We keep getting asked for a server that can live outside the server room: in the back of a shop, on a factory floor, in a telecom cabinet. So I want a 2U edge server for dusty places and air up to 35 °C. It will often stand with its back to a wall, so only the front can be reached. All cables plug in there, and drives and power supplies are swapped there by hand while it runs. Shop staff have to clean out the dust without tools and without opening the case. Plan on 20,000 a year.

Inside: one 125 W server processor, two DDR5 modules with room to grow, six E3.S drives (76 x 112.75 x 7.5 mm), three half-length PCIe slots (20.32 mm pitch, 120 x 18.42 mm brackets; one 15 W storage card to start with), one OCP NIC 3.0 card (76 x 115 mm), and two 700 W CRPS supplies (185 x 73.5 x 40 mm, C14 inlets). Either supply must carry everything, and one dead fan mustn't stop the server. It has to fit the 88.9 mm pitch of 2U and the 450 mm between rack posts, because we'll sell a rail kit later. Cabinets are 600 mm deep, cables included. One person carries it, so 12 kg at most. The lid opens without tools but only for someone with the key, and we want to know remotely when it has been opened. The front must take a cable lock and stay on when somebody pulls at it with 100 N. No release should need more than 20 N from a finger.

We're a sheet metal and plastics shop, and we buy the electronics. Assembly is by hand with screwdrivers and rivet guns, and our moulds open straight, without side slides.

# The design

**Everything wants the front**

I start with heat and current. Processor 125 W, six drives at 12 W, two memory modules at 6 W, storage card 15 W, network card 6 W, boot device 10 W and four fans at 15 W make 300 W. At 12.2 V that is 25 A, and one 700 W supply gives 57 A. For a 15 °C rise the air flow is 300 / (1.2 x 1005 x 15) = 0.017 m³/s, or 17 l/s. The supplies' own losses come on top, once their data sheet gives them.

Ports, drives, cards and supplies all compete for one face. Supplies behind the fans would add 185 mm to a case that is already about 507 mm deep, which is too much for 600 mm, and nobody could reach them. Side by side at the front they add at least 74 mm to a 384 mm width, which makes 458 mm against 450. So I stack them on the right: 40 + 40 mm, with a 1 mm divider, just fits between the floor at 2.5 mm and the cage roof at 85.6 mm.

A PCIe bracket is 120 mm long and can't stand in 2U, so the three cards lie flat on a riser, above the network card. The drives could stand on edge, but then the ports need their own width beside them. Lying flat at 9.3 mm pitch they leave room underneath for USB, Ethernet and the power button.

Behind this row come the processor, a wall of fans and the vented rear panel. The pan is 357 mm wide and the rear face is at 412 mm.

**Moving air through a full box**

Fans at the front would sit where the plugs are, so they go at the back and pull. The price is suction in the whole case: every seam draws in some unfiltered air. An 80 mm fan on top of the system board would reach 88.5 mm, above the lid. Four 60 x 38 mm fans fit. A moulded baffle leads three of them through the heat sink and along the memory, and the fourth draws from the supply side. Each fan sits in a holder with a blind-mate plug and lifts straight out once the lid is off.

The warm air leaves through the rear panel, and a wall right behind it would shut it in. Two moulded spacers hold the panel 40 mm away. Even if the air can only go up there, it has 384 x 40 mm, moves at 1.1 m/s and costs the fans about 1 Pa of their 600.

The heat sink has a 5 mm copper base, four 6 mm heat pipes and 40 aluminium fins of 90 x 56.5 mm, about 0.4 m² of surface. Four springs press it down. With 1.2 mm wire, 6.8 mm mean diameter, four coils and 4.5 mm of compression, each gives 73 N, or 293 N together. The screws bottom on their shoulders, so the screwdriver doesn't set the force. A steel backplate under the board takes the reaction.

**A front that comes off over its cables**

The filter belongs in a removable bezel, so that cleaning never opens the case. Plugs need depth, so the bezel reaches about 90 mm forward of the pan. Its side windows are open to the rear and closed by slit foam, so it pulls off while the cables stay plugged in.

Screws would need a tool, and plain snap hooks would let go at a pull. Instead, two steel brackets on the pan carry the bezel on tongues, and sprung bolts shoot through windows in the tongues. Squeezing two tabs 4 mm inward draws the bolts. The springs need 4.8 N at rest and 7.5 N fully pressed. A 100 N pull puts 25 N on each of four bolts, about 1.5 MPa in shear. Both finger pockets have a slot, and a cable lock in it blocks that side's latch.

The foam pad sits in a frame that snaps into the bezel from behind. Its hooks have square backs that a pull won't free, so each end wall has a finger tab that bends it inward. The free part of the wall, 50 mm long, 8 mm wide and 1.6 mm thick, takes about 10 N per millimetre. The hook grips by 0.6 mm, or 0.9 mm if the frame sits to one side, so 9 N frees it. At 17 l/s the air passes the frame's windows (12 of 38 x 31 mm) at 1.2 m/s.

**A lid without screws**

Six pins on the lid run down slots in the pan walls, sloped at 25°, and wedge it onto its gaskets. Two sprung buttons hook under teeth in the walls. They need 5.0 N at rest and 7.4 N at the full 4 mm. A cam lock turns its cam through a slot in the left wall, and a plunger switch reports an open lid.

Each drive rides in a moulded carrier with a springy arm whose barb drops into the cage wall. Bending the arm takes about 4 N at its end.

**Material and tooling**

Pan, lid, panels and cages are 1 mm steel, galvanised, with the lid powder coated. Pan and lid together are about 0.38 m², or 3 kg. At 1.5 mm they would add 1.5 kg and use up most of my margin on mass. At 20,000 a year, stamping from coil pays for its dies. It asks for one bend radius (1 mm inside), reliefs at the corners, and tapped collars in place of most loose nuts: 1 mm of sheet plus a 1.1 mm collar gives four turns of M3.

Bezel, side covers, rear spacers, baffle, holders and carriers are PC-ABS V0, with walls near 2 mm and draft on the faces along the pull. Since the moulds have no slides, every hook or slot must be reachable along the opening direction. The lid buttons are acetal, because they slide in PC-ABS cups. The network card's guides are one extruded aluminium section. Filter pad, cable seals and lock plate are die-cut. Side covers are separate pieces on three screws each, so that a rail kit can use the same threads.

I buy processor, sockets, memory, drives, supplies, fans, cards, heat pipes, lock, switch and fasteners.

**Putting it together**

Standoffs go into the pan first. Rear panel, supply cage, front panel and card guides are riveted in. The power board follows, then the system board with processor and backplate already on it. Heat sink, memory, fan cage and fans go in from above, then the drive cage, boot device and riser cage. Once the cables are plugged in, the network card slides in from the front and the baffle closes the air path. Drives and supplies slide in next. Brackets, lid, side covers, rear spacers and bezel finish it. Screwdrivers and rivet guns aren't quite enough: the four heat sink screws take a hex key and the lid's five nuts a spanner. Whether the line can have both is still to be asked.

**Check against the brief**

- Height: met. 88.1 mm over the lock head, against 88.9.
- Width: met, 384 mm against 450.
- Depth: met. About 545 mm with the rear spacers, which reach further back than the keys, against 600. The cables leave sideways, but there are only about 58 mm between the mains inlets and the bezel's web, so the mains plugs must be angled.
- Mass: about 10 kg by estimate against 12; to be weighed.
- Drives, cards and supplies: the bays and slots have the standard sizes. Drives need our own carriers. With the bezel off, drives and supplies slide out at the front by hand; swapping them live must be tested once the drives' lanes are routed. Two of six memory sockets are filled.
- Either supply carries the load: met, 300 W against 700. More cards or memory raise the heat, and the cooling is sized for 300 W.
- 35 °C: to be tested. Drives, cards and boot device give off 103 W ahead of the processor and warm its air, about three quarters of the 17 l/s, by about 7 °C. If the processor's lid may reach 95 °C, which its data sheet must confirm, heat sink and grease together may have at most 0.42 °C/W in this 42 °C air. The test is run with the rear spacers against a wall, because warm air may find its way round to the front.
- One dead fan: to be tested. Nothing stops air from flowing back through the stopped fan. If the other three can't keep the processor cool, each holder needs a backflow flap, which isn't in the model yet.
- Dust: met for cleaning without tools and with the case shut, since the bezel comes off by its latches and the filter frame by its tabs. I estimate that a tenth of the air slips past the filter at the seams; to be tested.
- Lid: met for key, tool-free opening and the switch, once the keys are taken off their ring at the rear panel. The lid comes off backward, so a server against a wall has to be pulled out first. The switch is wired to the system board; remote notice isn't shown, and needs the Ethernet lanes and management software.
- Cable lock: to be tested. One lock blocks only one latch, so somebody may free the other end and prise the bezel open there. That's why both pockets have a slot: a second cable lock blocks the other latch. 100 N pull: the bolts are lightly loaded; the whole bezel with its screws is to be pull-tested.
- Finger force: 7.5 N at most from our own springs and about 9 N at the filter's tabs, against 20. Friction, the filter frame's snap and the bought supply latch are to be measured.
- Straight-opening moulds: met as drawn. Hooks and slots are open along the pull; the filter frame's flange, for one, is cut away behind its hooks.

Three more things are open. The fast memory, PCIe, USB and Ethernet lanes are still to be routed on the boards. The 293 N must be checked against what the processor socket needs on its contacts. Noise is unmeasured, and it matters in a shop.

design.py (build123d, millimetres) builds the pieces and their assembly, and ends with product, the parts list, where each made piece names the folder of its shop programs. Its other words: bodies: what moves as one, the first standing still; joins: how the copies of a body hold; joints: a tree, each at 0 in the pose drawn; holds_by: the pair that keeps a setting, or hand, or load; stops: copies that meet at the end of a range; followers: pushed along until they touch; springs: their two ends; cables: drawn only; order: each copy with the way it comes from, and how far; show: about six seconds of the product at work; along: threaded on before the wire is fixed; flexes: a piece that bends as the hinge; in_place: wound, tied or threaded where it sits; limbs: a latch, tab or flap that bends as part of its piece; yearly: how many are made in a year; spec: the ratings, loads, sizes and flows of such a product; tools: tool points with their payload. Part 1 of 2:

FILE: design.py
"""2U edge server with filter bezel: one processor, six E3.S bays, three card slots, two supplies, four fans."""
from math import cos, radians, sin, sqrt, tan

from build123d import *


# Outside. x = 0 is the middle, y = 0 the front edge of the pan
WIDTH, HEIGHT, DEPTH, CORNER = 384, 87.5, 412, 8
HALF, MID = WIDTH / 2, HEIGHT / 2
T, R, COLLAR = 1, 1, 1.1  # sheet, inner bend radius, height of a tapped M3 collar
BEND = R + T
W, DRAFT = 2, 0.5  # moulded wall and draft
M3_CLEAR, RIVET_HOLE, STANDOFF_HOLE, BOSS, PILOT = 3.4, 3.3, 4.2, 5.8, 2.3
WIDE_HOLE = 3.9  # for screws and rivets whose places lie across a bend or on a moulding
CLINCH, WIDE_STANDOFF = 0.1, 5.4  # a self-clinching part is so much larger than its hole

# Pan
WALL, WALL_TOP, UNDER, ROOF = 178.5, 86, 1.5, 85.6
FLOOR, INNER, BACK, CEILING = UNDER + T, WALL - T, DEPTH - T, HEIGHT - T
FLANGE_Y = 6.5  # row of fasteners in the forward flanges
FRONT_RIVETS, FRONT_SIDE_RIVETS = (-160, -100, -42, 69), (15, 64.5)
SIDE_SCREWS = [(y, MID) for y in (70, 225, 380)]

# Rear panel
VENT, VENT_PITCH, VENT_COUNT, VENT_AT = (4.4, 2.5), (5.5, 3.6), (47, 13), (8.2, 48)
BAND_Z, BAND_X, BAND_DEPTH, EMBOSS = 73, 164, 1.2, 0.8
FIELD, ISLAND = ((-145, 147), (22, 62.5)), ((-125, 142), (29, 55.5))  # the sunk field, and the raised one in it
REAR_PINS = [(x, 77) for x in (-143, -117, -51, 16, 82.5, 143)]
FLUSH_RIVETS = [(x, 11.5) for x in (-139.5, -71.5, 0, 71.5, 139.5)]
CORNER_RIVETS = [(x, z) for x in (-156, 156) for z in (27, 54.5)]
FLUSH_HEAD, FLUSH_HOLE, REAR_PIN, FORK = 5.4, 4.1, 4, 5
UID, UID_WINDOW = (-14.5, 9.3), (3.5, 2.6)
SPACER, SPACER_AT = 40, [(x, 11.5) for x in (-105, 105)]  # they hold the panel off a wall
STRAP, STRAP_HEIGHT = (155, 65), 2.7
RING_AT, RING_R, RING_TURN = (161, DEPTH + 4.7, 61.5), 8.4, 30
LOCK_SLOT = (3, 7)  # cable lock slot

# Top cover
COVER_X, SKIRT_Z, EAR_X, EAR_Y, SEAM = 180, 69, 173.5, 8, 0.3
SLANT, PRESS = 25, 4  # the cover's way off, and the stroke of all four latches
COVER_PINS, PIN_HEAD = [(y, 78) for y in (45, 150, 375)], 3.6
BUTTON, BUTTON_SIZE = (159.5, 251.5), (12, 10)
BUTTON_HEIGHT, WELL, LUG, LUG_DROP, CATCH, RAMP = 26, 22, 3, 13.5, 1.7, 35
POCKET_X, POCKET_Y, CUP_WALL = 12, (-35.5, 5.5), 1.7
CUP_DEPTH, CUP_STUDS = BUTTON_HEIGHT + PRESS, (14, 30)
LOCK, LOCK_D, CAM_Z, CAM, PLATE_FILM = (-158, 207), 12, 66, 25, 0.5
MARKS = [(-162, 19, 1), (-162, 52, 1), (-91.5, 47, -1), (-59.5, 102, -1), (-55.5, 29, 1), (-55.5, 52, 1), (2.5, 47, -1),
         (21.5, 102, -1), (86, 19, 1), (86, 50, 1), (162, 42, -1), (162, 102, -1)]  # corner marks that place labels
MARK = (10, 1)
GASKET_Y = (20, 398)

# Bezel. Its pieces have z = 0 at half height
NOSE, RIM, WEB = -88, 1.7, -64
CREST, CREST_SIZE, FACETS = NOSE - 3.3, (66, 16), (0.021, 0.125)  # the hipped face: its flat, and its fall along x and z
GRILLE_X, GRILLE_Z, SKIN, SLAT_PITCH, SLOT, SLOT_Z, SLOTS = 141.3, 33.8, 2.2, 9, 4.5, 30.6, 16
CREASE = 0.17  # slope of the lines along which slats step and facets meet
POCKET_IN, POCKET_FLOOR, TAB_X, TAB_Z, TAB_Y = 159, -76, 164, 24.3, -85.5
CAP_IN = GRILLE_X + 0.6  # this seam has room for the stub of the end cap's gate
CAP_SCREWS, GRILLE_SCREWS = [(152, -30), (152, 30)], [(x, z) for x in (-135, 135) for z in (-30.5, 30.5)]
BOLT_Z, BOLT_Y, BRACKET_T = (-15, 15), WEB - 6.5, 1.5
BRACKET_SCREWS = [(y, MID + z) for y, z in ((22, -9), (22, 9))]
FILTER_X, FILTER_Z, FILTER_T, TRAY_WALL = 128, 36, 8, 1.6
HOOD_WALL, SEAL = 2.5, (69, 68, 6)
SPRING_Y, LATCH_Y, LATCH_IN, BOLT_X = TAB_Y + W + 2.8, WEB - 0.2, CAP_IN + 1.9 + PRESS, WALL + PRESS - 1

FACE = 13  # front panel
BOARD_Z, BOARD_T, CARD_T, BOARD_HOLE = UNDER + 5, 2, 1.6, 3.2
BOARD_TOP = BOARD_Z + BOARD_T
BOARD_OUTLINE = [(-150, 15), (-34, 15), (-34, 131), (78.5, 131), (78.5, 215), (135, 215), (135, 402), (-150, 402)]
BOARD_SCREWS = [(-142, 48), (-84, 48), (-42, 48), (-142, 165), (-25, 150), (58, 165), (-142, 290), (66, 290), (127, 224), (-142, 396), (-8, 396), (127, 396)]
USB_X, RJ45_X, POWER_X = (-134, -113), -90, -62
RJ45_PEGS = [(RJ45_X + s * 5.7, FACE + 10.95) for s in (-1, 1)]
MAIN_PLUG, DRIVE_PLUG, BOOT_PLUG, SWITCH_PLUG = (110, 262), (-80, 184), (-125, 184), (-136, 384)  # on the system board
CPU_X, CPU_Y, CPU_SIZE, SOCKET_SIZE = -35, 268, (58.5, 75.4), (66, 84)
PLATE_T, SEAT_Z = 2, BOARD_Z + 8
FRAME_SCREWS = [(x, y) for x in (-12, 12) for y in (-47, 47)]
SINK_SCREWS = [(x, y) for x in (-28, 28) for y in (-53, 53)]
SINK_Z, SINK_SIZE, SINK_HOLE, SHOULDER = SEAT_Z + 4, (80, 120, 5), 4.5, 20
FIN_Z = SINK_Z + SINK_SIZE[2]
FIN_T, FIN_PITCH, FIN_COUNT, FIN_SIZE = 0.3, 2, 40, (90, 56.5)
PIPE_D, PIPE_SEAT, PIPE_RISE, PIPE_Y = 6, 6.1, 36, (-24, -8, 8, 24)
DIMM_X = [CPU_X + s * x for s in (-1, 1) for x in (66, 74, 82)]
DIMM_SIZE = (133.35, 31.25, 1.27)  # DDR5 DIMM
BAFFLE_X, BAFFLE_Y, BAFFLE_TOP = (-128, 83), 230, 82.6
BAFFLE_PEGS = [(x, y) for x in (BAFFLE_X[0] + W / 2, BAFFLE_X[1] - W / 2) for y in (245, 330)]
FAN, FAN_DEPTH, FAN_HOLES, FAN_BORE = 60, 38, 50, 57  # fan 60
FAN_X, FAN_Z, FAN_WALL, FAN_PLUG = [-84 + 66.5 * i for i in range(4)], 48, 347, (-20, 14)
FAN_Y = FAN_WALL + T + 0.3
FAN_CAGE_SCREWS, SWITCH = [(FAN_WALL - 8, z) for z in (24, 56)], (-136, 368)
PSU_X, PSU_Y, PSU_Z, PSU_SIZE, PSU_EDGE = 128, -4, (FLOOR + 0.1, FLOOR + 41.6), (73.5, 185, 40), 8.5  # CRPS
PSU_BAY, POWER_Y = 37, 195  # half the width of the bay; the power board's front face
PSU_RIVETS = [(PSU_X + s * 43.3, y) for s in (-1, 1) for y in (30, 100, 175)]
POWER_SCREWS = [(PSU_X + s * 43.7, z) for s in (-1, 1) for z in (20, 70)]
PSU_LATCH, DIVIDER_Y, DIVIDER_Z, FINGER = 48, (40, 100, 160), PSU_Z[1] - 0.1 - T, 40
DRIVE_X, DRIVE_Y, DRIVE_SIZE, DRIVE_EDGE = -97, 40, (76, 112.75, 7.5), -13  # E3.S
DRIVE_Z = [33.5 + 9.3 * i for i in range(6)]
DRIVE_BAY, RAIL, PEG_Y, BACKPLANE_Y, BARB_Y = 40.4, 2, (12, 90), 157, 20
DRIVE_SCREWS = [(DRIVE_X + s * 47.8, z) for s in (-1, 1) for z in (36, 76)]
DRIVE_FEET, DRIVE_LEDGE = [(x, 140) for x, _ in DRIVE_SCREWS[::2]], (40, 3.5)
DRIVE_LEDGES = [(y, z - DRIVE_SIZE[2] / 2 - 0.1 - T / 2) for y in (52, 125) for z in DRIVE_Z]
BOOT_X, BOOT_Z, BOOT_SIZE = -162.5, 54, (20, 126, 42)
BOOT_SCREWS = [(BOOT_X, BOOT_Z + z) for z in (-26, 26)]
SLOT_PITCH, BRACKET, SHELF_X, RISER_X = 20.32, (120, 18.42, 0.86), -38, 70.5  # PCIe
CARD_SLOTS = [33.2 + SLOT_PITCH * i for i in range(3)]
CARD_DROP, CARD_SOCKET_Y, RISER_SOCKET_Y, BRIDGE_X, BRIDGE = 5.9, 101, 182, 78, (16, 4, 2)
RISER_WALL, FINGER_Z = RISER_X + CARD_T + 12, BOARD_TOP + 3.5
RISER_SCREWS = [(y, z) for y in (36, 160) for z in (34, 72)]
RISER_FEET, FOOT_Z, FOOT = (-28.5, 68), 22, 11
NIC_X, NIC_SIZE, NIC_SCREW = 20, (76, 115), (65, 12)  # OCP NIC 3.0
SUPPLY_SOCKET, DRIVE_SOCKET, CARD_SOCKET, DIMM_SOCKET, FAN_HEADER = (70, 9, 13), (28, 6, 10.5), (89, 7.5, 11), (142, 6.5, 6), (12, 8, 9)
POWER_OUT, DRIVE_IN, DRIVE_DATA = (PSU_X, 41.3), (-72, 38), [(x, 64) for x in (-68.5, -59.5)]  # behind the power board and the backplane
GUIDE_Y, GUIDE_LENGTH, GUIDE_RIVETS = 69, 98, [(45.5, y) for y in (-35, 35)]

CUT, KEEP = Mode.SUBTRACT, Mode.INTERSECT


# Sketch planes, sketches and features
def side(x):
    return Plane.YZ.offset(x)


def front(y):
    """Faces forward: a negative depth goes to the rear."""
    return Plane.XZ.offset(-y)


def level(z):
    return Plane.XY.offset(z)


def about(middle, size):
    return middle - size / 2, middle + size / 2


def tiles(centres, size, radius=0):
    with BuildSketch() as sketch:
        with Locations(*centres):
            RectangleRounded(*size, radius) if radius else Rectangle(*size)
    return sketch.sketch


def rect(u, v, radius=0):
    return tiles([(sum(u) / 2, sum(v) / 2)], (abs(u[1] - u[0]), abs(v[1] - v[0])), radius)


def discs(centres, diameter):
    with BuildSketch() as sketch:
        with Locations(*centres):
            Circle(diameter / 2)
    return sketch.sketch


def poly(*points):
    clockwise = sum((b[0] - a[0]) * (b[1] + a[1]) for a, b in zip(points, points[1:] + points[:1])) > 0
    with BuildSketch() as sketch:
        Polygon(*(points[::-1] if clockwise else points), align=None)
    return sketch.sketch


def twin(*points):
    """An outline that is symmetric about its first axis."""
    return poly(*points, *[(u, -v) for u, v in reversed(points)])


def grid(middle, pitch, count):
    return [(middle[0] + p.position.X, middle[1] + p.position.Y) for p in GridLocations(*pitch, *count).local_locations]


def grow(plane, sketch, depth, taper=0, mode=Mode.ADD):
    """Extrudes a sketch from a plane; with a taper it narrows on the way."""
    body = extrude(sketch, abs(depth), dir=(0, 0, 1), taper=taper, mode=Mode.PRIVATE)
    add((body if depth > 0 else body.mirror(Plane.XY)).moved(plane.location), mode=mode)


def cut(plane, sketch, depth, taper=0):
    grow(plane, sketch, depth, taper, CUT)


def block(x, y, z, mode=Mode.ADD):
    grow(level(z[0]), rect(x, y), z[1] - z[0], mode=mode)


def fold(plane, points, length, t=T):
    """Sheet that is bent at right angles along a middle line."""
    points = [Vector(p) for p in points]
    ways = [Vector(), *[(b - a).normalized() for a, b in zip(points, points[1:])], Vector()]
    lefts = [Vector(0, 0, t / 2).cross(a + b) for a, b in zip(ways, ways[1:])]
    with BuildSketch() as section:
        add(poly(*[tuple(p + s * left)[:2] for s in (1, -1) for p, left in list(zip(points, lefts))[::s]]))
        for p, a, b in zip(points[1:-1], ways[1:], ways[2:]):
            fillet(section.vertices().sort_by_distance(p + (b - a) * t / 2)[0], R)
            fillet(section.vertices().sort_by_distance(p - (b - a) * t / 2)[0], R + t)
    grow(plane, section.sketch, length)


def collars(plane, centres, way):
    """Tapped M3 collars, drawn out of the face on this plane."""
    grow(plane, discs(centres, 3 + T), way * COLLAR)
    cut(plane.offset(-way * T), discs(centres, 3), way * (T + COLLAR))


def ledges(x, way, roots, size):
    """Ledges lanced out of an upright wall, whose face is at x."""
    length, reach = size
    cut(side(x), tiles([(y, z + reach / 2) for y, z in roots], size), -way * T)
    grow(side(x - way * T), tiles(roots, (length, T)), way * (reach + T / 2))


def turned(*profile):
    with BuildPart() as part:
        with BuildSketch(Plane.XZ):
            Polygon(*profile, align=None)
        revolve(axis=Axis.Z)
    return part.part


def handed(part, hand):
    return part if hand > 0 else part.mirror(Plane.YZ)


# Chassis
def slanted(y, z, rise):
    return y + rise / tan(radians(SLANT)), z + rise


def make_pan():
    x, end = WALL - T / 2, BACK - BEND
    with BuildPart() as pan:
        fold(front(0), [(-x, WALL_TOP), (-x, UNDER + T / 2), (x, UNDER + T / 2), (x, WALL_TOP)], -end)  # straight walls
        fold(side(-147.5), [(end - 5, UNDER + T / 2), (BACK - T / 2, UNDER + T / 2), (BACK - T / 2, 20)], 295)
        for s in (-1, 1):
            fold(level(6), [(s * x, end - 5), (s * x, BACK - T / 2), (s * 149.5, BACK - T / 2)], 62)
            collars(side(s * INNER), SIDE_SCREWS + BRACKET_SCREWS, -s)
        with BuildSketch() as slots:
            add(rect((-1, EAR_Y + 2), (HEIGHT - 6, HEIGHT)))
            add(discs(FAN_CAGE_SCREWS, M3_CLEAR))
            for y, z in COVER_PINS:
                SlotCenterPoint(slanted(y, z, 6), slanted(y, z, 0.08), 3.4)
                add(rect((y + 9, y + 15), (z + 5.5, HEIGHT)))
            (ahead, behind), z = about(BUTTON[1], LUG + 0.4), CEILING - LUG_DROP
            low, tooth = (behind, z - LUG - PRESS - 0.6), (behind, z - CATCH)
            tip = behind + (WALL_TOP - 1 - tooth[1]) / tan(radians(RAMP)), WALL_TOP - 1
            Polygon((ahead, low[1]), low, slanted(*low, 22), (tip[0], low[1] + 22), tip, tooth, (behind, z + 0.2), (ahead, z + 0.2),
                    align=None)  # the latch's notch; the ramp under its tooth is steeper than the cover's way, and presses the button down
        cut(side(-WALL), slots.sketch, 2 * WALL)
        cut(side(-WALL), rect((LOCK[1] - 17, LOCK[1] + 4.5), about(CAM_Z, 3), 0.5), T)
        cut(side(-WALL), discs([(FLANGE_Y, z) for z in FRONT_SIDE_RIVETS], WIDE_HOLE), T)
        guides = [(NIC_X + s * x, GUIDE_Y + y) for s in (-1, 1) for x, y in GUIDE_RIVETS]
        cut(level(UNDER), discs(PSU_RIVETS + guides + [(x, FLANGE_Y) for x in FRONT_RIVETS], RIVET_HOLE), T)
        cut(level(UNDER), discs(BOARD_SCREWS + DRIVE_FEET, STANDOFF_HOLE), T)
        cut(front(BACK), discs(FLUSH_RIVETS, FLUSH_HOLE) + discs(CORNER_RIVETS, RIVET_HOLE) + tiles([UID], (6, 4), 0.5), T)
        collars(front(BACK - T), SPACER_AT, 1)
    return pan.part


def rear_relief(y):
    """All that lies in front of the rear panel's embossed face at y."""
    with BuildPart() as relief:
        grow(front(y), rect((-190, 190), (-15, 105)), 20)
        cut(front(y), rect((-BAND_X, BAND_X), (BAND_Z, 100), 4), BAND_DEPTH, 45)
        cut(front(y), rect(*FIELD, 5), EMBOSS, 45)
        grow(front(y - EMBOSS), rect(*ISLAND, 2), -EMBOSS, 45)
        grow(level(STRAP[1] - 2), poly(*[(STRAP[0] + u, y + v) for u, v in ((-5.7, 0), (-3, STRAP_HEIGHT), (3, STRAP_HEIGHT), (5.7, 0))]), 4)
        for s in (-1, 1):
            grow(front(y), Pos(s * 168, 73) * Rot(0, 0, s * -30) * tiles([(0, 0)], (2.4, 9), 1), -0.5, 45)
    return relief.part


def rear_outline():
    return poly(*[(s * x, z) for s in (1, -1) for x, z in [(172.5, 3), (172.5, 69), (175, 69), (175, WALL_TOP)][::s]])


def rear_openings():
    """Centres and size of each kind of oblong hole."""
    left = VENT_AT[0] + VENT_PITCH[0] * (VENT_COUNT[0] - 1) / 2
    upper = [(left - VENT_PITCH[0] * i, 76 + VENT_PITCH[1] * row) for i in range(45) if i % 12 < 9 and i != 36 for row in (0, 1)]
    return [(grid(VENT_AT, VENT_PITCH, VENT_COUNT) + upper, VENT), ([UID], UID_WINDOW), ([(STRAP[0], STRAP[1] + z) for z in (-2, 2)], (12, 1.5)),
            ([(-156.5, 78.5)], (10, 5))]


def make_rear_panel():
    with BuildPart() as panel:
        add(rear_relief(DEPTH))
        add(rear_relief(BACK), mode=CUT)
        grow(front(DEPTH + 5), rear_outline(), 10, mode=KEEP)
        cut(front(DEPTH + 5), Sketch([f for kind in rear_openings() for f in tiles(*kind).faces()]), 10)
        cut(front(DEPTH), discs(REAR_PINS, FLUSH_HEAD - CLINCH) + discs(FLUSH_RIVETS, FLUSH_HOLE) + discs(CORNER_RIVETS, WIDE_HOLE), 5)
        cut(front(DEPTH), discs(SPACER_AT, M3_CLEAR), 5)
        cut(front(DEPTH), discs(FLUSH_RIVETS, FLUSH_HEAD), T, 45)
    return panel.part


def make_rear_spacer():
    """Stands on the rear panel at z = 0; its screw sits at the bottom of the bore."""
    with BuildPart() as spacer:
        grow(level(0), discs([(0, 0)], 13), SPACER, DRAFT)
        cut(level(SPACER), discs([(0, 0)], 8.4), W - SPACER, DRAFT)
        cut(level(0), discs([(0, 0)], M3_CLEAR), W)
    return spacer.part


def make_front_panel():
    y, low, band = FACE + T / 2, FLOOR + BEND, FOOT_Z + 1.5
    with BuildPart() as panel:
        left, right = about(DRIVE_X, 2 * DRIVE_BAY + 0.4)
        grow(front(FACE), rect((-INNER + BEND, PSU_X - PSU_BAY - 1.5), (low, ROOF)), -T)
        cut(front(FACE), rect((left, right), (28, HEIGHT + 2), 1) + rect((SHELF_X - 1.6, RISER_FEET[1] + FOOT / 2 + 1.5), (band, HEIGHT + 2)), -T)
        fold(level(7), [(-INNER + T / 2, 0), (-INNER + T / 2, y), (-INNER + 4, y)], 65)
        for x, length in ((-170, 136), (62, 14)):
            fold(side(x), [(0, FLOOR + T / 2), (y, FLOOR + T / 2), (y, low + 1)], length)
        for x in RISER_FEET:
            cut(front(FACE), rect(about(x, FOOT + 3), (FOOT_Z - 3, band)), -T)
            fold(side(x - FOOT / 2), [(1, FOOT_Z - T / 2), (y, FOOT_Z - T / 2), (y, FOOT_Z - 4)], FOOT)
        collars(level(FOOT_Z - T), [(x, FLANGE_Y) for x in RISER_FEET], -1)
        collars(front(FACE + T), [NIC_SCREW], -1)
        with BuildSketch() as openings:
            add(tiles([(x, BOARD_TOP + 7.9) for x in USB_X], (15.6, 16.8), 0.5))  # stacked USB A
            add(tiles([(RJ45_X, BOARD_TOP + 6.8)], (17, 14.6), 0.5))  # RJ45 jack
            add(tiles([(POWER_X, BOARD_TOP + 3.3)], (7, 7), 0.5))  # power button
            add(tiles([(NIC_X, 13)], (NIC_SIZE[0] + 1, 14.4), 0.5))  # OCP NIC bay
            add(tiles([(BOOT_X, BOOT_Z)], (BOOT_SIZE[0] + 0.4, BOOT_SIZE[2] + 0.4), 0.5))
            add(discs(DRIVE_SCREWS + BOOT_SCREWS, M3_CLEAR))
            vents = grid((-158.5, 15), (5.5, 5.5), (5, 3)) + grid((-47.5, 15), (5.5, 5.5), (3, 3)) + grid((-73.5, 15), (5.5, 5.5), (2, 3))
            add(tiles(vents, (4, 4), 0.5))
        cut(front(FACE), openings.sketch, -T)
        cut(level(FLOOR), discs([(x, FLANGE_Y) for x in FRONT_RIVETS], RIVET_HOLE), T)
        cut(side(-INNER), discs([(FLANGE_Y, z) for z in FRONT_SIDE_RIVETS], RIVET_HOLE), T)
    return panel.part


def make_supply_cage():
    x, foot, top = PSU_BAY + T / 2, FLOOR + T / 2, ROOF - T / 2
    with BuildPart() as cage:
        hat = [(-48.3, foot), (-x, foot), (-x, top), (x, top), (x, foot), (48.3, foot)]
        fold(front(BEND), [(PSU_X + u, z) for u, z in hat], -(POWER_Y - 2 * BEND))
        for s in (-1, 1):
            fold(level(12), [(PSU_X + s * x, POWER_Y - 8), (PSU_X + s * x, POWER_Y - T / 2), (PSU_X + s * 49, POWER_Y - T / 2)], 66)
        fold(level(6), [(PSU_X + x, 6), (PSU_X + x, T / 2), (INNER - 0.5, T / 2)], 76)
        collars(front(POWER_Y - T), POWER_SCREWS, 1)
        cut(side(PSU_X + PSU_BAY), tiles([(10.5, z + PSU_SIZE[2] / 2) for z in PSU_Z], (8, 12), 0.5), T)  # latch seats
        cut(side(PSU_X - PSU_BAY - T), tiles([(y, DIVIDER_Z + 1.1) for y in DIVIDER_Y], (FINGER + 1.2, 2.2), 0.5), 2 * (PSU_BAY + T))
        cut(level(FLOOR), discs(PSU_RIVETS, RIVET_HOLE), T)
    return cage.part


def make_supply_divider():
    """A comb, spot-welded to the cage: its fingers lie in both walls and carry the upper supply."""
    x, z = PSU_X - PSU_BAY - 1.5 * T, DIVIDER_Z + T / 2
    with BuildPart() as divider:
        block(about(x, T), (DIVIDER_Y[0] - FINGER / 2, DIVIDER_Y[-1] + FINGER / 2), (z + 3, z + 14))
        for y in DIVIDER_Y:
            fold(front(y + FINGER / 2), [(x, z + 4), (x, z), (PSU_X + PSU_BAY + 2 * T, z)], FINGER)
    return divider.part

def make_drive_cage():
    x, start = DRIVE_BAY + T / 2, FACE + T
    with BuildPart() as cage:
        fold(front(start + BEND), [(DRIVE_X + u, z) for u, z in ((-x, 26.5), (-x, ROOF - T / 2), (x, ROOF - T / 2), (x, 26.5))],
             start + 2 * BEND - BACKPLANE_Y)
        for s in (-1, 1):
            for y, way in ((start + T / 2, 1), (BACKPLANE_Y - T / 2, -1)):
                fold(level(28), [(DRIVE_X + s * x, y + way * 3), (DRIVE_X + s * x, y), (DRIVE_X + s * (x + 11.5), y)], 54)
            ledges(DRIVE_X + s * DRIVE_BAY, -s, DRIVE_LEDGES, DRIVE_LEDGE)
            leg = [(x, 27.5), (x, BOARD_TOP + T / 2), (x + 11.5, BOARD_TOP + T / 2)]
            fold(front(DRIVE_FEET[0][1] + 10), [(DRIVE_X + s * u, z) for u, z in leg], 20)
        cut(level(BOARD_TOP), discs(DRIVE_FEET, WIDE_HOLE), T)
        collars(front(start + T), DRIVE_SCREWS, -1)
        collars(front(BACKPLANE_Y - T), DRIVE_SCREWS, 1)
        cut(side(DRIVE_X + DRIVE_BAY), tiles([(BARB_Y + 3.5, z) for z in DRIVE_Z], (8, 3.4), 0.5), T)  # latch seats
        cut(level(ROOF), discs(grid((DRIVE_X, 90), (36, 56), (2, 2)), 16), -T)
    return cage.part

def make_riser_cage():
    y, x, low = FACE + 1.5 * T, RISER_WALL - T / 2, FOOT_Z + BEND
    with BuildPart() as cage:
        grow(front(FACE + T), rect((SHELF_X + BEND, RISER_WALL - BEND), (low, ROOF - BEND)), -T)
        fold(side(SHELF_X + 3), [(y, ROOF - 4), (y, ROOF - T / 2), (50, ROOF - T / 2)], RISER_WALL - SHELF_X - 6)
        fold(level(low + 1), [(x - 3, y), (x, y), (x, 168)], 57.5)
        fold(level(low + 1), [(SHELF_X + 4, y), (SHELF_X + T / 2, y), (SHELF_X + T / 2, 1)], 57.5)
        for foot in RISER_FEET:
            fold(side(foot - FOOT / 2), [(1, FOOT_Z + T / 2), (y, FOOT_Z + T / 2), (y, low + 1)], FOOT)
        cut(level(FOOT_Z), discs([(foot, FLANGE_Y) for foot in RISER_FEET], WIDE_HOLE), T)
        cut(front(FACE + T), tiles([(19, z) for z in CARD_SLOTS], (100, 12), 1), -T)
        collars(side(SHELF_X + T), [(FLANGE_Y, z) for z in CARD_SLOTS], 1)
        cut(side(RISER_WALL), discs(RISER_SCREWS, STANDOFF_HOLE), -T)
        length, width, height = BRIDGE
        for z in CARD_SLOTS:  # bridges that hold the tips of the card brackets
            arch = [(0, z - length / 2), (height, z - length / 2 + height), (height, z + length / 2 - height), (0, z + length / 2)]
            grow(side(BRIDGE_X - width / 2), poly(*[(FACE + 2 * T + u, v) for u, v in arch]), width)
            cut(side(BRIDGE_X - width / 2), poly(*[(FACE + T + u, v) for u, v in arch]), width)
    return cage.part


def finger_guard():
    """Two rings of slots in front of a fan's blades."""
    with BuildSketch() as slots:
        for outer in (FAN_BORE / 2, FAN_BORE / 2 - 7.7):
            Circle(outer)
            Circle(outer - 5.8, mode=CUT)
        for turn in (45, 135):
            Rectangle(FAN, 2, turn, mode=CUT)
    return slots.sketch


def make_fan_cage():
    y, x, tabs = FAN_WALL + T / 2, INNER - 0.2, BACK - BAND_DEPTH - 0.2
    with BuildPart() as cage:
        grow(front(FAN_WALL), rect((-x + BEND, x - BEND), (FLOOR + 1, ROOF - BEND)), -T)
        cut(front(FAN_WALL), rect((BOARD_OUTLINE[0][0] - 2, BOARD_OUTLINE[5][0] + 2), (0, BOARD_TOP + 1), 1), -T)
        fold(side(-152), [(y, ROOF - 4), (y, ROOF - T / 2), (tabs - BEND - T, ROOF - T / 2)], 304)
        for s in (-1, 1):
            fold(level(12), [(s * (x - 4), y), (s * (x - T / 2), y), (s * (x - T / 2), FAN_WALL - 14)], 56)
            collars(side(s * (x - T)), FAN_CAGE_SCREWS, -s)
        for pin, z in REAR_PINS:
            fold(side(pin - 7), [(tabs - 5, ROOF - T / 2), (tabs - T / 2, ROOF - T / 2), (tabs - T / 2, z - 4)], 14)
        forks = [(u, z - (FORK - REAR_PIN) / 2) for u, z in REAR_PINS]  # they sit on the pins
        cut(front(tabs), discs(forks, FORK) + tiles([(u, z - 3) for u, z in forks], (FORK, 6)), T)
        for u in FAN_X:
            cut(front(FAN_WALL), Pos(u, FAN_Z) * finger_guard(), -T)
            block(about(u, FAN + 3.8), (FAN_WALL, FAN_Y + FAN_DEPTH + W + 0.3), (ROOF - 3, ROOF), CUT)
        cut(level(ROOF), tiles([SWITCH], (10.2, 10.2), 0.5), -T)
    return cage.part


def guide_section():
    x, card = NIC_SIZE[0] / 2 + 0.3, BOARD_Z + BOARD_T / 2
    return [(x, FLOOR), (x + 13, FLOOR), (x + 13, FLOOR + T), (x + 1.4, FLOOR + T), (x + 1.4, card + 2.4), (x - 2.3, card + 2.4),
            (x - 2.3, card + 1), (x, card + 1), (x, card - 1), (x - 2.3, card - 1), (x - 2.3, card - 2.4), (x, card - 2.4)]


def make_card_guide():
    with BuildPart() as guide:
        grow(front(GUIDE_LENGTH / 2), poly(*guide_section()), GUIDE_LENGTH)
        cut(level(FLOOR), discs(GUIDE_RIVETS, RIVET_HOLE), T)
    return guide.part


def make_slot_blank():
    """PCIe bracket; the origin is the corner between the shelf and the cage's wall."""
    length, width, t = BRACKET
    with BuildPart() as blank:
        fold(level(-width / 2), [(-t / 2, -13), (-t / 2, t / 2), (length, t / 2)], width, t)
        grow(front(5), twin((-5, 10), (length - 11, 10), (length - 7, 5.1), (length, 5.1)), 20, mode=KEEP)
        cut(front(0), tiles(grid((57, 0), (6, 6), (16, 2)), (4.6, 4.6), 0.5), -t)
        cut(side(0), discs([(FLANGE_Y - FACE - 2 * T, 0)], M3_CLEAR), -t)
    return blank.part


def make_cable_bracket():
    shoulder = WEB + W
    with BuildPart() as bracket:
        with BuildSketch(side(0)):
            add(twin((shoulder, 24), (-14, 24), (-4, 15), (30, 15)))
            add(tiles([(BOLT_Y / 2 + shoulder / 2, z) for z in BOLT_Z], (shoulder - BOLT_Y + 5.6, 11), 2))  # tongues
            add(tiles([((BOLT_Y + WEB) / 2, z) for z in BOLT_Z], (WEB - BOLT_Y + 0.4, 4.2), 0.7), mode=CUT)
            add(rect((shoulder + 9, -17), (-11, 16), 6), mode=CUT)  # loop for the cables
            add(rect((-29, -19), (10, 25)), mode=CUT)
            add(discs([(y, z - MID) for y, z in BRACKET_SCREWS], M3_CLEAR), mode=CUT)
        extrude(amount=BRACKET_T)
    return bracket.part


# Covers
def cover_window(s):
    return rect(about(s * BUTTON[0], 2 * POCKET_X), [BUTTON[1] + y for y in POCKET_Y], 3)


def lock_section(play=0):
    return discs([(0, 0)], LOCK_D + play) & tiles([(0, 0)], (LOCK_D + 1, 10.6 + play))


def make_top_cover():
    x, z = COVER_X - T / 2, HEIGHT - T / 2
    with BuildPart() as cover:
        fold(front(EAR_Y + SEAM), [(-x, SKIRT_Z), (-x, z), (x, z), (x, SKIRT_Z)], EAR_Y + SEAM + BEND - DEPTH)
        block(about(0, 2 * (EAR_X - SEAM)), (SEAM, EAR_Y + 1), (CEILING, HEIGHT))
        lip = BAND_X - 1.5
        fold(side(-lip), [(DEPTH - 6, z), (DEPTH - T / 2, z), (DEPTH - T / 2, 81)], 2 * lip)
        grow(front(DEPTH), rect((-lip, -147), (74.5, 85), 3.5) + discs([(-57, 81), (76.5, 81)], 8), T)
        cut(front(DEPTH), tiles([(-156, 78.5)], LOCK_SLOT[::-1], 0.8), T)
        cut(level(HEIGHT), cover_window(-1) + cover_window(1) + Pos(*LOCK) * lock_section(0.2), -T)
        cut(level(HEIGHT), discs([(s * BUTTON[0], BUTTON[1] + y) for s in (-1, 1) for y in CUP_STUDS], 3), -T)
        cut(side(-COVER_X), discs(COVER_PINS, PIN_HEAD - CLINCH), 2 * COVER_X)
        cut(level(HEIGHT), tiles([(u + way * MARK[0] / 2, y) for u, y, way in MARKS], MARK), -0.2)
    return cover.part


def make_lock_plate():
    with BuildPart() as plate:
        with BuildSketch(level(HEIGHT)):
            add(rect((-176.5, -141.5), (LOCK[1] - 10.2, 295), 1))
            add(cover_window(-1) + discs([LOCK], 14) + tiles([(LOCK[0], LOCK[1] + 7)], (10, 8)), mode=CUT)
        extrude(amount=PLATE_FILM)
    return plate.part


def cup_shape(wall):
    with BuildPart() as shape:
        grow(level(0), rect(about(0, 2 * (POCKET_X + wall)), (POCKET_Y[0] - wall, POCKET_Y[1] + wall), 3 + wall), -CUP_DEPTH - wall, DRAFT)
    return shape.part


def make_latch_cup():
    """The origin lies under the cover, on the button's axis."""
    with BuildPart() as cup:
        add(cup_shape(CUP_WALL))
        grow(level(0), rect((-6, 6), (0, CUP_STUDS[1] + 6), 3), -CUP_WALL)
        for s in (-1, 1):
            grow(level(0), rect(about(s * 5.3, 1.4), (POCKET_Y[1], CUP_STUDS[1] + 3)), -10, DRAFT)  # ribs that take the finger's push to the studs
        add(cup_shape(0), mode=CUT)
        grow(level(-CUP_DEPTH), rect((-8, 8), (-7, POCKET_Y[1] + 0.5)), WELL, DRAFT)
        cut(level(WELL - CUP_DEPTH), tiles([(0, 0)], (BUTTON_SIZE[0] + 0.8, BUTTON_SIZE[1] + 0.8), 1.2), -WELL, DRAFT)  # the button's well
        cut(level(0), tiles([(0, 0)], (40, LUG + 1)), -CUP_DEPTH, DRAFT)  # guides for the button's wings
        grow(level(-CUP_DEPTH), discs([(0, 0)], 4), 2, 5)
        cut(level(0), discs([(0, y) for y in CUP_STUDS], M3_CLEAR), -CUP_WALL)
    return cup.part


def make_cover_button():
    post = POCKET_X + CUP_WALL + 0.3
    with BuildPart() as button:
        base = level(-BUTTON_HEIGHT)
        grow(base, tiles([(0, 0)], BUTTON_SIZE, 1.2), BUTTON_HEIGHT, DRAFT)
        chamfer(button.edges().group_by(Axis.Z)[-1], 0.5)
        grow(base, tiles([(0, 0)], (2 * post + 1, LUG)), BUTTON_HEIGHT - LUG_DROP, DRAFT)
        grow(base, tiles([(s * (post + 1.25), 0) for s in (-1, 1)], (2.5, LUG)), BUTTON_HEIGHT, DRAFT)  # posts that stop under the cover
        grow(level(-LUG_DROP - LUG), rect((post + 1, WALL + 0.2 - BUTTON[0]), about(0, LUG - 0.2)), LUG, DRAFT)
        cut(base, tiles([(0, 0)], (8.4, 6.6), 1), BUTTON_HEIGHT - CUP_WALL, DRAFT)
    return button.part


def octagon(inset=0):
    x, z, c = HALF - inset, MID - inset, CORNER - inset * (2 - sqrt(2))
    return twin((-x, z - c), (-x + c, z), (x - c, z), (x, z - c))


def side_shape(inset):
    with BuildPart() as shape:
        grow(side(WALL + 0.2), rect((EAR_Y + SEAM + inset, DEPTH - inset), (inset, HEIGHT - inset)), 15, 1)
        grow(front(0), Pos(0, MID) * octagon(inset), -DEPTH, mode=KEEP)
    return shape.part


def make_side_cover(hand=1):
    with BuildPart() as cover:
        add(side_shape(0))
        add(side_shape(W), mode=CUT)
        grow(side(HALF - W), tiles([(y, MID) for y in (110, 180, 270, 340)], (1.3, HEIGHT - 2 * CORNER - 3)), -6, DRAFT)  # ribs
        block((WALL, COVER_X + SEAM), (0, DEPTH), (SKIRT_Z - 0.5, HEIGHT), CUT)
        block((WALL, COVER_X + SEAM), (0, 50), (0, HEIGHT), CUT)
        grow(side(HALF - W), discs(SIDE_SCREWS, 11.5), WALL - HALF + W, 1)
        cut(side(HALF), discs(SIDE_SCREWS, 8.4), WALL - HALF + W, 1)
        cut(side(WALL), discs(SIDE_SCREWS, WIDE_HOLE), W)
    return handed(cover.part, hand)


# Bezel
def make_hood():
    with BuildPart() as hood:
        grow(front(NOSE), octagon(), NOSE - EAR_Y, DRAFT)
        cut(front(NOSE), octagon(RIM), NOSE - WEB, DRAFT)
        cut(front(EAR_Y), octagon(HOOD_WALL), EAR_Y - WEB - W, DRAFT)
        cut(front(EAR_Y), rect(about(0, 2 * EAR_X + 0.2), (0, HEIGHT)) + rect(about(0, 2 * COVER_X), (-HEIGHT, 0)), EAR_Y + SEAM, 1)
        cut(front(EAR_Y), tiles([(0, 0)], (WIDTH + 20, 59)), EAR_Y - WEB - 12, 3)  # side windows for the cables
        with BuildSketch() as openings:
            RectangleRounded(2 * FILTER_X, 2 * FILTER_Z, 3)
            add(tiles([(s * (WALL + BRACKET_T / 2), z) for s in (-1, 1) for z in BOLT_Z], (BRACKET_T + 0.8, 11.5)))
            add(discs(GRILLE_SCREWS + [(s * x, z) for s in (-1, 1) for x, z in CAP_SCREWS], M3_CLEAR))
        cut(front(WEB), openings.sketch, -W)
        grow(front(WEB), tiles([(s * 151, 0) for s in (-1, 1)], (11, 1.6)), WEB - SPRING_Y - 2.8, DRAFT)  # ribs behind the latch springs
    return hood.part


def behind_face(depth):
    """All that lies so deep or deeper behind the bezel's hipped face."""
    with BuildPart() as room:
        y, (x, z) = CREST + depth, (CREST_SIZE[0] / 2, CREST_SIZE[1] / 2)
        grow(side(-250), twin((y, z), (y + 70 * FACETS[1], z + 70), (0, z + 70)), 500)
        grow(level(-80), poly((-x, y), (x, y), (x + 210, y + 210 * FACETS[0]), (x + 210, 0), (-x - 210, 0), (-x - 210, y + 210 * FACETS[0])), 160, mode=KEEP)
    return room.part


def grille_slots():
    with BuildSketch() as slots:
        for i in range(SLOTS):
            x = SLAT_PITCH * (i + 0.5) - SLOT / 2
            add(rect((x, min(x + SLOT, GRILLE_X - 1.8)), (-SLOT_Z, SLOT_Z)))
            if i > 3:
                add(twin(*[(u, 2.4 + CREASE * u) for u in (x - 2.1, x)]))
        mirror(about=Plane.YZ)
        add(tiles([(0, 0)], (58.5, CREST_SIZE[1])), mode=CUT)
    return slots.sketch


def make_grille():
    with BuildPart() as grille:
        start, rim = front(CREST), tiles([(0, 0)], (2 * GRILLE_X, 2 * GRILLE_Z))
        grow(start, rim, CREST - WEB, DRAFT)
        cut(front(WEB), tiles([(0, 0)], (2 * GRILLE_X - 3.2, 2 * GRILLE_Z - 3.6)), WEB - CREST, DRAFT)
        cut(front(WEB), tiles([(0, 0)], (2 * GRILLE_SCREWS[-1][0] - 8, HEIGHT)), FILTER_T - 1, 3)  # room for the filter
        ribs = [(0, 0)] + [(s * (SLAT_PITCH * i - 1.05), 0) for s in (-1, 1) for i in range(1, SLOTS - 1)]
        grow(start, tiles(ribs, (1.6, 2 * GRILLE_Z - 2)), CREST - WEB + 14, DRAFT)
        grow(start, discs(GRILLE_SCREWS, BOSS), CREST - WEB, DRAFT)
        add(behind_face(SKIN), mode=KEEP)
        with BuildPart() as skin:
            tab = poly((74, 1 - GRILLE_Z), (133.5, 1 - GRILLE_Z), (127.5, -39.5), (79.5, -39.5))
            grow(start, rim + tab, -10)
            add(behind_face(0), mode=KEEP)
            add(behind_face(SKIN), mode=CUT)
            cut(start, grille_slots(), -10)
            grow(start, tiles([(0, 0)], (58.5, CREST_SIZE[1])) - tiles([(0, 0)], (50, 7)), 1.2)  # seat of the maker's badge
            cut(front(NOSE + 0.9), poly((78.5, -GRILLE_Z - 0.4), (129, -GRILLE_Z - 0.4), (126, -38.5), (81, -38.5)), 3)  # field for the model label
        cut(front(WEB), discs(GRILLE_SCREWS, PILOT), 20, DRAFT)
    return grille.part


def cap_pocket(wall=0):
    """The finger pocket of an end cap, grown by a wall."""
    with BuildPart() as pocket:
        for y, x, z in ((CREST, POCKET_IN - 0.3, 31.3), (POCKET_FLOOR + wall, POCKET_IN, 24.7 - 0.43 * wall)):
            with BuildSketch(front(y)):
                add(twin(*[(u, z + 1.1 * wall + CREASE * (u - POCKET_IN)) for u in (x - wall, HALF + 20)]))
        loft(ruled=True)
    return pocket.part


def make_end_cap(hand=1):
    x, z = HALF - RIM - 0.2, MID - RIM - 0.2
    with BuildPart() as cap:
        grow(front(CREST), twin((CAP_IN, GRILLE_Z), (169.5, z), (x - 6.9, z), (x, z - 6.9)), CREST - WEB, DRAFT)
        add(behind_face(0), mode=KEEP)
        with BuildPart(mode=CUT):
            grow(front(WEB), twin((LATCH_IN - PRESS, GRILLE_Z - 1.3), (169, z - 2), (169, MID + 2), (HALF + 2, MID + 2)), WEB - CREST, DRAFT)
            add(behind_face(W), mode=KEEP)
            add(cap_pocket(W), mode=CUT)
            cut(front(CREST), discs(CAP_SCREWS, BOSS), CREST - WEB, DRAFT)
            cut(front(POCKET_FLOOR), tiles([(169, v) for v in (-8, 8)], (7, 1.5)), POCKET_FLOOR - WEB + W + 0.4, DRAFT)  # guides for the latch
        add(cap_pocket(), mode=CUT)
        cut(front(WEB), rect((POCKET_IN - 5, TAB_X + 0.15), about(0, 2 * TAB_Z + 0.6)), WEB - TAB_Y + 0.5, DRAFT)
        cut(front(WEB), discs(CAP_SCREWS, PILOT), 20, DRAFT)
        cut(front(POCKET_FLOOR), tiles([(177, 0)], LOCK_SLOT, 0.8), -W)
    return handed(cap.part, hand)


def latch_room():
    """The hollow of the tab, and what the bolts' ramps leave free."""
    with BuildPart() as room:
        for v in BOLT_Z:
            grow(level(v - 2), poly((BOLT_X - PRESS, LATCH_Y), (BOLT_X + 1, LATCH_Y), (BOLT_X + 1, BOLT_Y + 0.6), (BOLT_X - 0.1, BOLT_Y + 0.6)), 4)
        x, z = TAB_X - W, TAB_Z - W
        grow(front(LATCH_Y), twin((LATCH_IN - 0.5, z), (x - 1.5, z), (x, z - 1.5)), LATCH_Y - TAB_Y - W, DRAFT)
    return room.part


def make_bezel_latch():
    back, tip = LATCH_Y, BOLT_X
    with BuildPart() as latch:
        grow(front(back), twin((LATCH_IN, TAB_Z), (TAB_X - 2.5, TAB_Z), (TAB_X, TAB_Z - 2.5)), back - TAB_Y, DRAFT)
        grow(front(back), rect((TAB_X - 1, tip - 6), (-18, 18)) + rect((TAB_X, 183.5), (-3, 3)), W)
        grow(front(back), rect((181, 183.5), (-3, 3)), 9, DRAFT)  # a cable lock's bar stands in the way of this post
        grow(front(back), tiles([((TAB_X + tip - 1) / 2, v) for v in BOLT_Z], (tip - TAB_X + 1, 3.4)), back - BOLT_Y, DRAFT)
        add(latch_room(), mode=CUT)
        grow(front(TAB_Y + W), tiles([(155.5, v) for v in (-3.5, 3.5)], (14, 1.3)), -6, DRAFT)  # the spring's trough
    return latch.part


PAD_SIZE = (2 * (FILTER_X - TRAY_WALL), 2 * (FILTER_Z - TRAY_WALL))  # tight in its tray


def make_filter_frame():
    x, z, seat = FILTER_X - 0.3, FILTER_Z - 0.3, WEB + W
    with BuildPart() as frame:
        with BuildSketch() as flange:
            RectangleRounded(2 * FILTER_X + 6, 2 * FILTER_Z + 6, 4)
            add(tiles(grid((0, 0), (40.5, 33.5), (6, 2)), (38, 31), 2), mode=CUT)
            add(tiles([(s * (x + 1), 0) for s in (-1, 1)], (10, 50)), mode=CUT)  # frees the end walls, so that they spring
        grow(front(seat), flange.sketch, -W)
        with BuildPart():
            grow(front(seat), tiles([(0, 0)], (2 * x, 2 * z), 3), FILTER_T, DRAFT)
            cut(front(seat - FILTER_T), tiles([(0, 0)], (2 * (x - TRAY_WALL), 2 * (z - TRAY_WALL)), 1.4), -FILTER_T, DRAFT)
        grow(front(seat), tiles([(s * (x - TRAY_WALL / 2), 0) for s in (-1, 1)], (TRAY_WALL, 14)), -10, DRAFT)  # finger tabs that free the hooks
        for s in (-1, 1):
            grow(level(-5), poly((s * (x - 0.5), WEB - 0.1), (s * (x + 0.9), WEB - 0.1), (s * (x + 0.9), WEB - 0.7), (s * (x - 0.5), WEB - 2.9)), 10)
    return frame.part


def make_filter_pad():
    with BuildPart() as pad:
        grow(front(WEB + W), tiles([(0, 0)], PAD_SIZE, 2), FILTER_T)
    return pad.part


def make_cable_seal():
    """Shuts a side window of the hood; the cables lie in its slit. The origin is on its outer face, at its rear edge."""
    length, height, t = SEAL
    with BuildPart() as seal:
        grow(side(0), rect((-length, SEAM), about(0, height)) - rect((-50, 1), about(0, 1.5)), -t)
    return seal.part


# Cooling
def make_backplate():
    with BuildPart() as plate:
        with BuildSketch():
            RectangleRounded(*SINK_SIZE[:2], 5)
            RectangleRounded(40, 46, 4, mode=CUT)
            add(discs(FRAME_SCREWS + SINK_SCREWS, WIDE_STANDOFF - CLINCH), mode=CUT)
        extrude(amount=PLATE_T)
    return plate.part

def make_retention_frame():
    with BuildPart() as frame:
        with BuildSketch():  # screwed down without a hinge
            RectangleRounded(SOCKET_SIZE[0] + 2, SOCKET_SIZE[1] + 2, 3)
            RectangleRounded(36, 105, 3)
            RectangleRounded(53, 69, 2, mode=CUT)
            add(discs(FRAME_SCREWS, M3_CLEAR), mode=CUT)
        extrude(amount=T)
    return frame.part


def make_sink_base():
    with BuildPart() as base:
        grow(level(0), tiles([(0, 0)], SINK_SIZE[:2]), SINK_SIZE[2])
        cut(side(-SINK_SIZE[0] / 2), discs([(y, SINK_SIZE[2]) for y in PIPE_Y], PIPE_SEAT), SINK_SIZE[0])
        cut(level(0), discs(SINK_SCREWS, SINK_HOLE), SINK_SIZE[2])
    return base.part


STACK = FIN_PITCH * (FIN_COUNT - 1) + FIN_T
NOTCH = (PIPE_SEAT + 0.2, PIPE_SEAT / 2)


def fin_lands():
    """Ends of the flanges that stand on the base, between the pipes."""
    ends = [-FIN_SIZE[0] / 2, *[e for y in PIPE_Y for e in about(y, NOTCH[0])], FIN_SIZE[0] / 2]
    return list(zip(ends[::2], ends[1::2]))


def make_fin_stack():
    length, height = FIN_SIZE
    pipes = [(y, PIPE_RISE) for y in PIPE_Y]
    with BuildPart() as stack:
        with BuildSketch(*[side(FIN_PITCH * i - STACK / 2) for i in range(FIN_COUNT)]):
            add(rect(about(0, length), (0, height)))
            add(tiles([(y, NOTCH[1] / 2) for y in PIPE_Y], NOTCH), mode=CUT)
        extrude(amount=FIN_T)
        with BuildSketch(side(-STACK / 2)):  # flanges and collars
            add([rect(land, (0, FIN_T)) for land in fin_lands()])
            add(rect(about(0, length), (height - FIN_T, height)))
            add(discs(pipes, PIPE_SEAT + 2 * FIN_T))
        extrude(amount=STACK)
        cut(side(-STACK / 2), discs(pipes, PIPE_SEAT), STACK)
    return stack.part

def baffle_shape(inset):
    with BuildPart() as shape:
        grow(level(BOARD_TOP), rect((BAFFLE_X[0] + inset, BAFFLE_X[1] - inset), (BAFFLE_Y + inset, FAN_WALL - 0.3 + inset)),
             BAFFLE_TOP - BOARD_TOP - inset, 1)
    return shape.part


def make_air_baffle():
    with BuildPart() as baffle:
        add(baffle_shape(0))
        add(baffle_shape(W), mode=CUT)
        mouth = (BAFFLE_Y - 5, BAFFLE_Y + 8)
        for span, top in ((about(CPU_X, SINK_SIZE[0] + 3), BAFFLE_TOP - W), (about(DIMM_X[1], 28), 45), (about(DIMM_X[4], 28), 45),
                          ((BAFFLE_X[0] + 5, BAFFLE_X[1] - 5), 20)):
            cut(level(BOARD_TOP), rect(span, mouth), top - BOARD_TOP, DRAFT)
        grow(level(BAFFLE_TOP), tiles([(sum(BAFFLE_X) / 2, y) for y in (BAFFLE_Y + 8, FAN_WALL - 8)], (200, 1.4)), CEILING - 0.3 - BAFFLE_TOP, 1)
        grow(level(BOARD_TOP), tiles(BAFFLE_PEGS, (1.8, 2.2)), -2.5, 2)
    return baffle.part


FAN_CORNERS = grid((0, 0), (FAN_HOLES, FAN_HOLES), (2, 2))
FAN_SCREWS, FAN_PEGS, FAN_SCREW_HEAD = FAN_CORNERS[::3], FAN_CORNERS[1:3], 6.6


def make_fan_holder():
    """The origin is the middle of the fan's inlet."""
    half, plate = FAN / 2 + 1.65, front(FAN_DEPTH)
    with BuildPart() as holder:
        grow(plate, rect((-half, half), (-half, half)), 16, DRAFT)
        cut(front(FAN_DEPTH - 16), rect(about(0, FAN + 0.5), (-FAN, FAN / 2 + 0.25)), -16, DRAFT)
        grow(plate, rect((-half, half), (-half, ROOF - FAN_Z)), -W)
        grow(plate, rect((-1, 1), (half - 1, ROOF - FAN_Z)), 16, DRAFT)  # grip
        cut(plate, discs([(0, 0)], FAN_BORE), -W)
        grow(plate, discs(FAN_PEGS, 4.1), 3, DRAFT)
        cut(front(FAN_DEPTH + W), discs(FAN_PEGS, 2), 4, 1)
        cut(plate, discs(FAN_SCREWS, 5), -W)
        cut(front(FAN_DEPTH + W), discs(FAN_SCREWS, FAN_SCREW_HEAD), 1, 45)
    return holder.part


def make_drive_carrier():
    """The origin is the middle of the drive's front face."""
    x, half, nose = DRIVE_SIZE[0] / 2 + 0.1, DRIVE_SIZE[2] / 2, 2 - DRIVE_Y
    with BuildPart() as carrier:
        grow(level(0), tiles([(s * (x + RAIL / 2), (nose + 96) / 2) for s in (-1, 1)], (RAIL, 96 - nose)), half, 1)
        grow(level(0), tiles([(s * (x + RAIL), nose + RAIL / 2) for s in (-1, 1)], (3.6, RAIL)), half, 1)  # lips to pull it by
        grow(level(0), tiles([(u, nose / 2 - 0.1) for u in (-24, -10, 4, 18, 32)], (1.6, -nose - 0.2)), half, 1)
        grow(level(0), rect((-x - 1, 32), (nose, -0.2)) + rect((0, x + 1), (-4, -0.2)), W / 2)
        y, edge = BARB_Y + 0.3 - DRIVE_Y, x + RAIL
        grow(level(0), poly((edge - 1, y), (edge + 1.4, y), (edge + 1.4, y + 1), (edge - 1, y + 6)), 1.3)  # the latch's barb
        mirror(about=Plane.XY)
        for s in (-1, 1):
            grow(side(s * (x + 0.5)), discs([(v, 0) for v in PEG_Y], 2.8), -s * 1.4)
    return carrier.part


# Boards. They carry supply and management copper; the fast lanes are not laid
def power_outline():
    return rect(about(PSU_X, 97), (4.5, 83)) - tiles([(PSU_X, 26), (PSU_X, 70)], (64, 16))


def backplane_outline():
    return rect(about(DRIVE_X, 105), (27, 85.5)) - tiles([(DRIVE_X + 18, 66), (DRIVE_X - 35, 56)], (12, 26))


def riser_outline():
    y = about(RISER_SOCKET_Y, 84.3)
    return (rect((26, y[1]), (22, 82)) + rect(y, (FINGER_Z, 24))) - rect(about(y[0] + 12.15, 1.9), (0, FINGER_Z + 8.4))


SOCKET_HOLES = [(CPU_X + x, CPU_Y + y) for x, y in FRAME_SCREWS + SINK_SCREWS]


def make_board(outline, holes, thickness=CARD_T):
    with BuildPart() as board:
        grow(level(0), outline, thickness)
        fillet(board.edges().filter_by(Axis.Z), 0.9)
        cut(level(0), holes, thickness)
    return board.part


def make_system_board():
    return make_board(poly(*BOARD_OUTLINE), discs(BOARD_SCREWS + DRIVE_FEET + BAFFLE_PEGS + RJ45_PEGS, BOARD_HOLE) + discs(SOCKET_HOLES, WIDE_STANDOFF + 0.4), BOARD_T)


def make_power_board():
    return make_board(power_outline(), discs(POWER_SCREWS, BOARD_HOLE))


def make_backplane():
    return make_board(backplane_outline(), discs(DRIVE_SCREWS, BOARD_HOLE))


def make_riser():
    return make_board(riser_outline(), discs(RISER_SCREWS, BOARD_HOLE))


# Springs: outer diameter, wire, active coils, free and fitted length
BEZEL_SPRING = (5, 0.5, 10, 25, TAB_X - W - LATCH_IN + PRESS - 0.3)
BUTTON_SPRING = (6, 0.6, 14, 37, CUP_DEPTH - CUP_WALL)
SINK_SPRING = (8, 1.2, 4, 15.5, SEAT_Z + SHOULDER - FIN_Z)


def make_spring(sizes):
    outer, wire, *_, fitted = sizes
    return turned((outer / 2 - wire, 0), (outer / 2, 0), (outer / 2, fitted), (outer / 2 - wire, fitted))


# Bought parts
def make_screw(length, d=3):
    with BuildPart() as screw:
        add(turned((0, -length), (d / 2 - 0.35, -length), (d / 2, 0.35 - length), (d / 2, 0), (2.75, 0), (2.75, 1.1), (1.6, 2.4), (0, 2.4)))
        cut(level(2.4), tiles([(0, 0)], (2.8, 0.6)) + tiles([(0, 0)], (0.6, 2.8)), -1.4)
    return screw.part


def make_standoff(length, d=STANDOFF_HOLE):
    return turned((1.5, 0), (d / 2, 0), (d / 2, length), (1.5, length))


def make_pin(d, length):
    return turned((0, 0), (d / 2, 0), (d / 2, length - 0.35), (d / 2 - 0.35, length), (0, length))


def make_flush_pin(d, length, head):
    return turned((0, 0), (head / 2, 0), (head / 2, T), (d / 2, T), (d / 2, length - 0.35), (d / 2 - 0.35, length), (0, length))


def make_fan_screw():
    with BuildPart() as screw:
        add(turned((0, 0), (FAN_SCREW_HEAD / 2, 0), (2.4, 2.4 - FAN_SCREW_HEAD / 2), (2.4, -7.5), (1.9, -8), (0, -8)))
        cut(level(0), tiles([(0, 0)], (3.6, 0.8)) + tiles([(0, 0)], (0.8, 3.6)), -2)
    return screw.part


def make_stop_nut():
    return make_nut() + turned((1.5, 2.4), (2.6, 2.4), (2.2, 4), (1.5, 4))


def make_nut(flats=5.5, d=3, height=2.4):
    with BuildPart() as nut:
        with BuildSketch():
            RegularPolygon(flats / 2, 6, major_radius=False)
            Circle(d / 2, mode=CUT)
        extrude(amount=height)
    return nut.part


def make_rivet():
    return turned((0, 0.4), (1, 0.4), (1, 1), (2.2, 0.8), (3.2, 0.3), (3.2, 0), (1.6, 0), (1.6, -2 * T), (2.3, -2.8), (1.7, -5.2), (0, -5.2))


def make_flush_rivet():
    return turned((0, 0), (FLUSH_HEAD / 2 - 0.05, 0), (2, -0.65), (2, -2 * T), (3, -2 * T), (2.6, -3.2), (0, -3.2))


def make_shoulder_screw():
    with BuildPart() as screw:
        add(turned((0, -5), (1.5, -5), (1.5, 0), (2, 0), (2, SHOULDER), (4.2, SHOULDER), (4.2, SHOULDER + 3), (0, SHOULDER + 3)))
        with BuildSketch(level(SHOULDER + 3)):
            RegularPolygon(1.5, 6, major_radius=False)
        extrude(amount=-2, mode=CUT)
    return screw.part
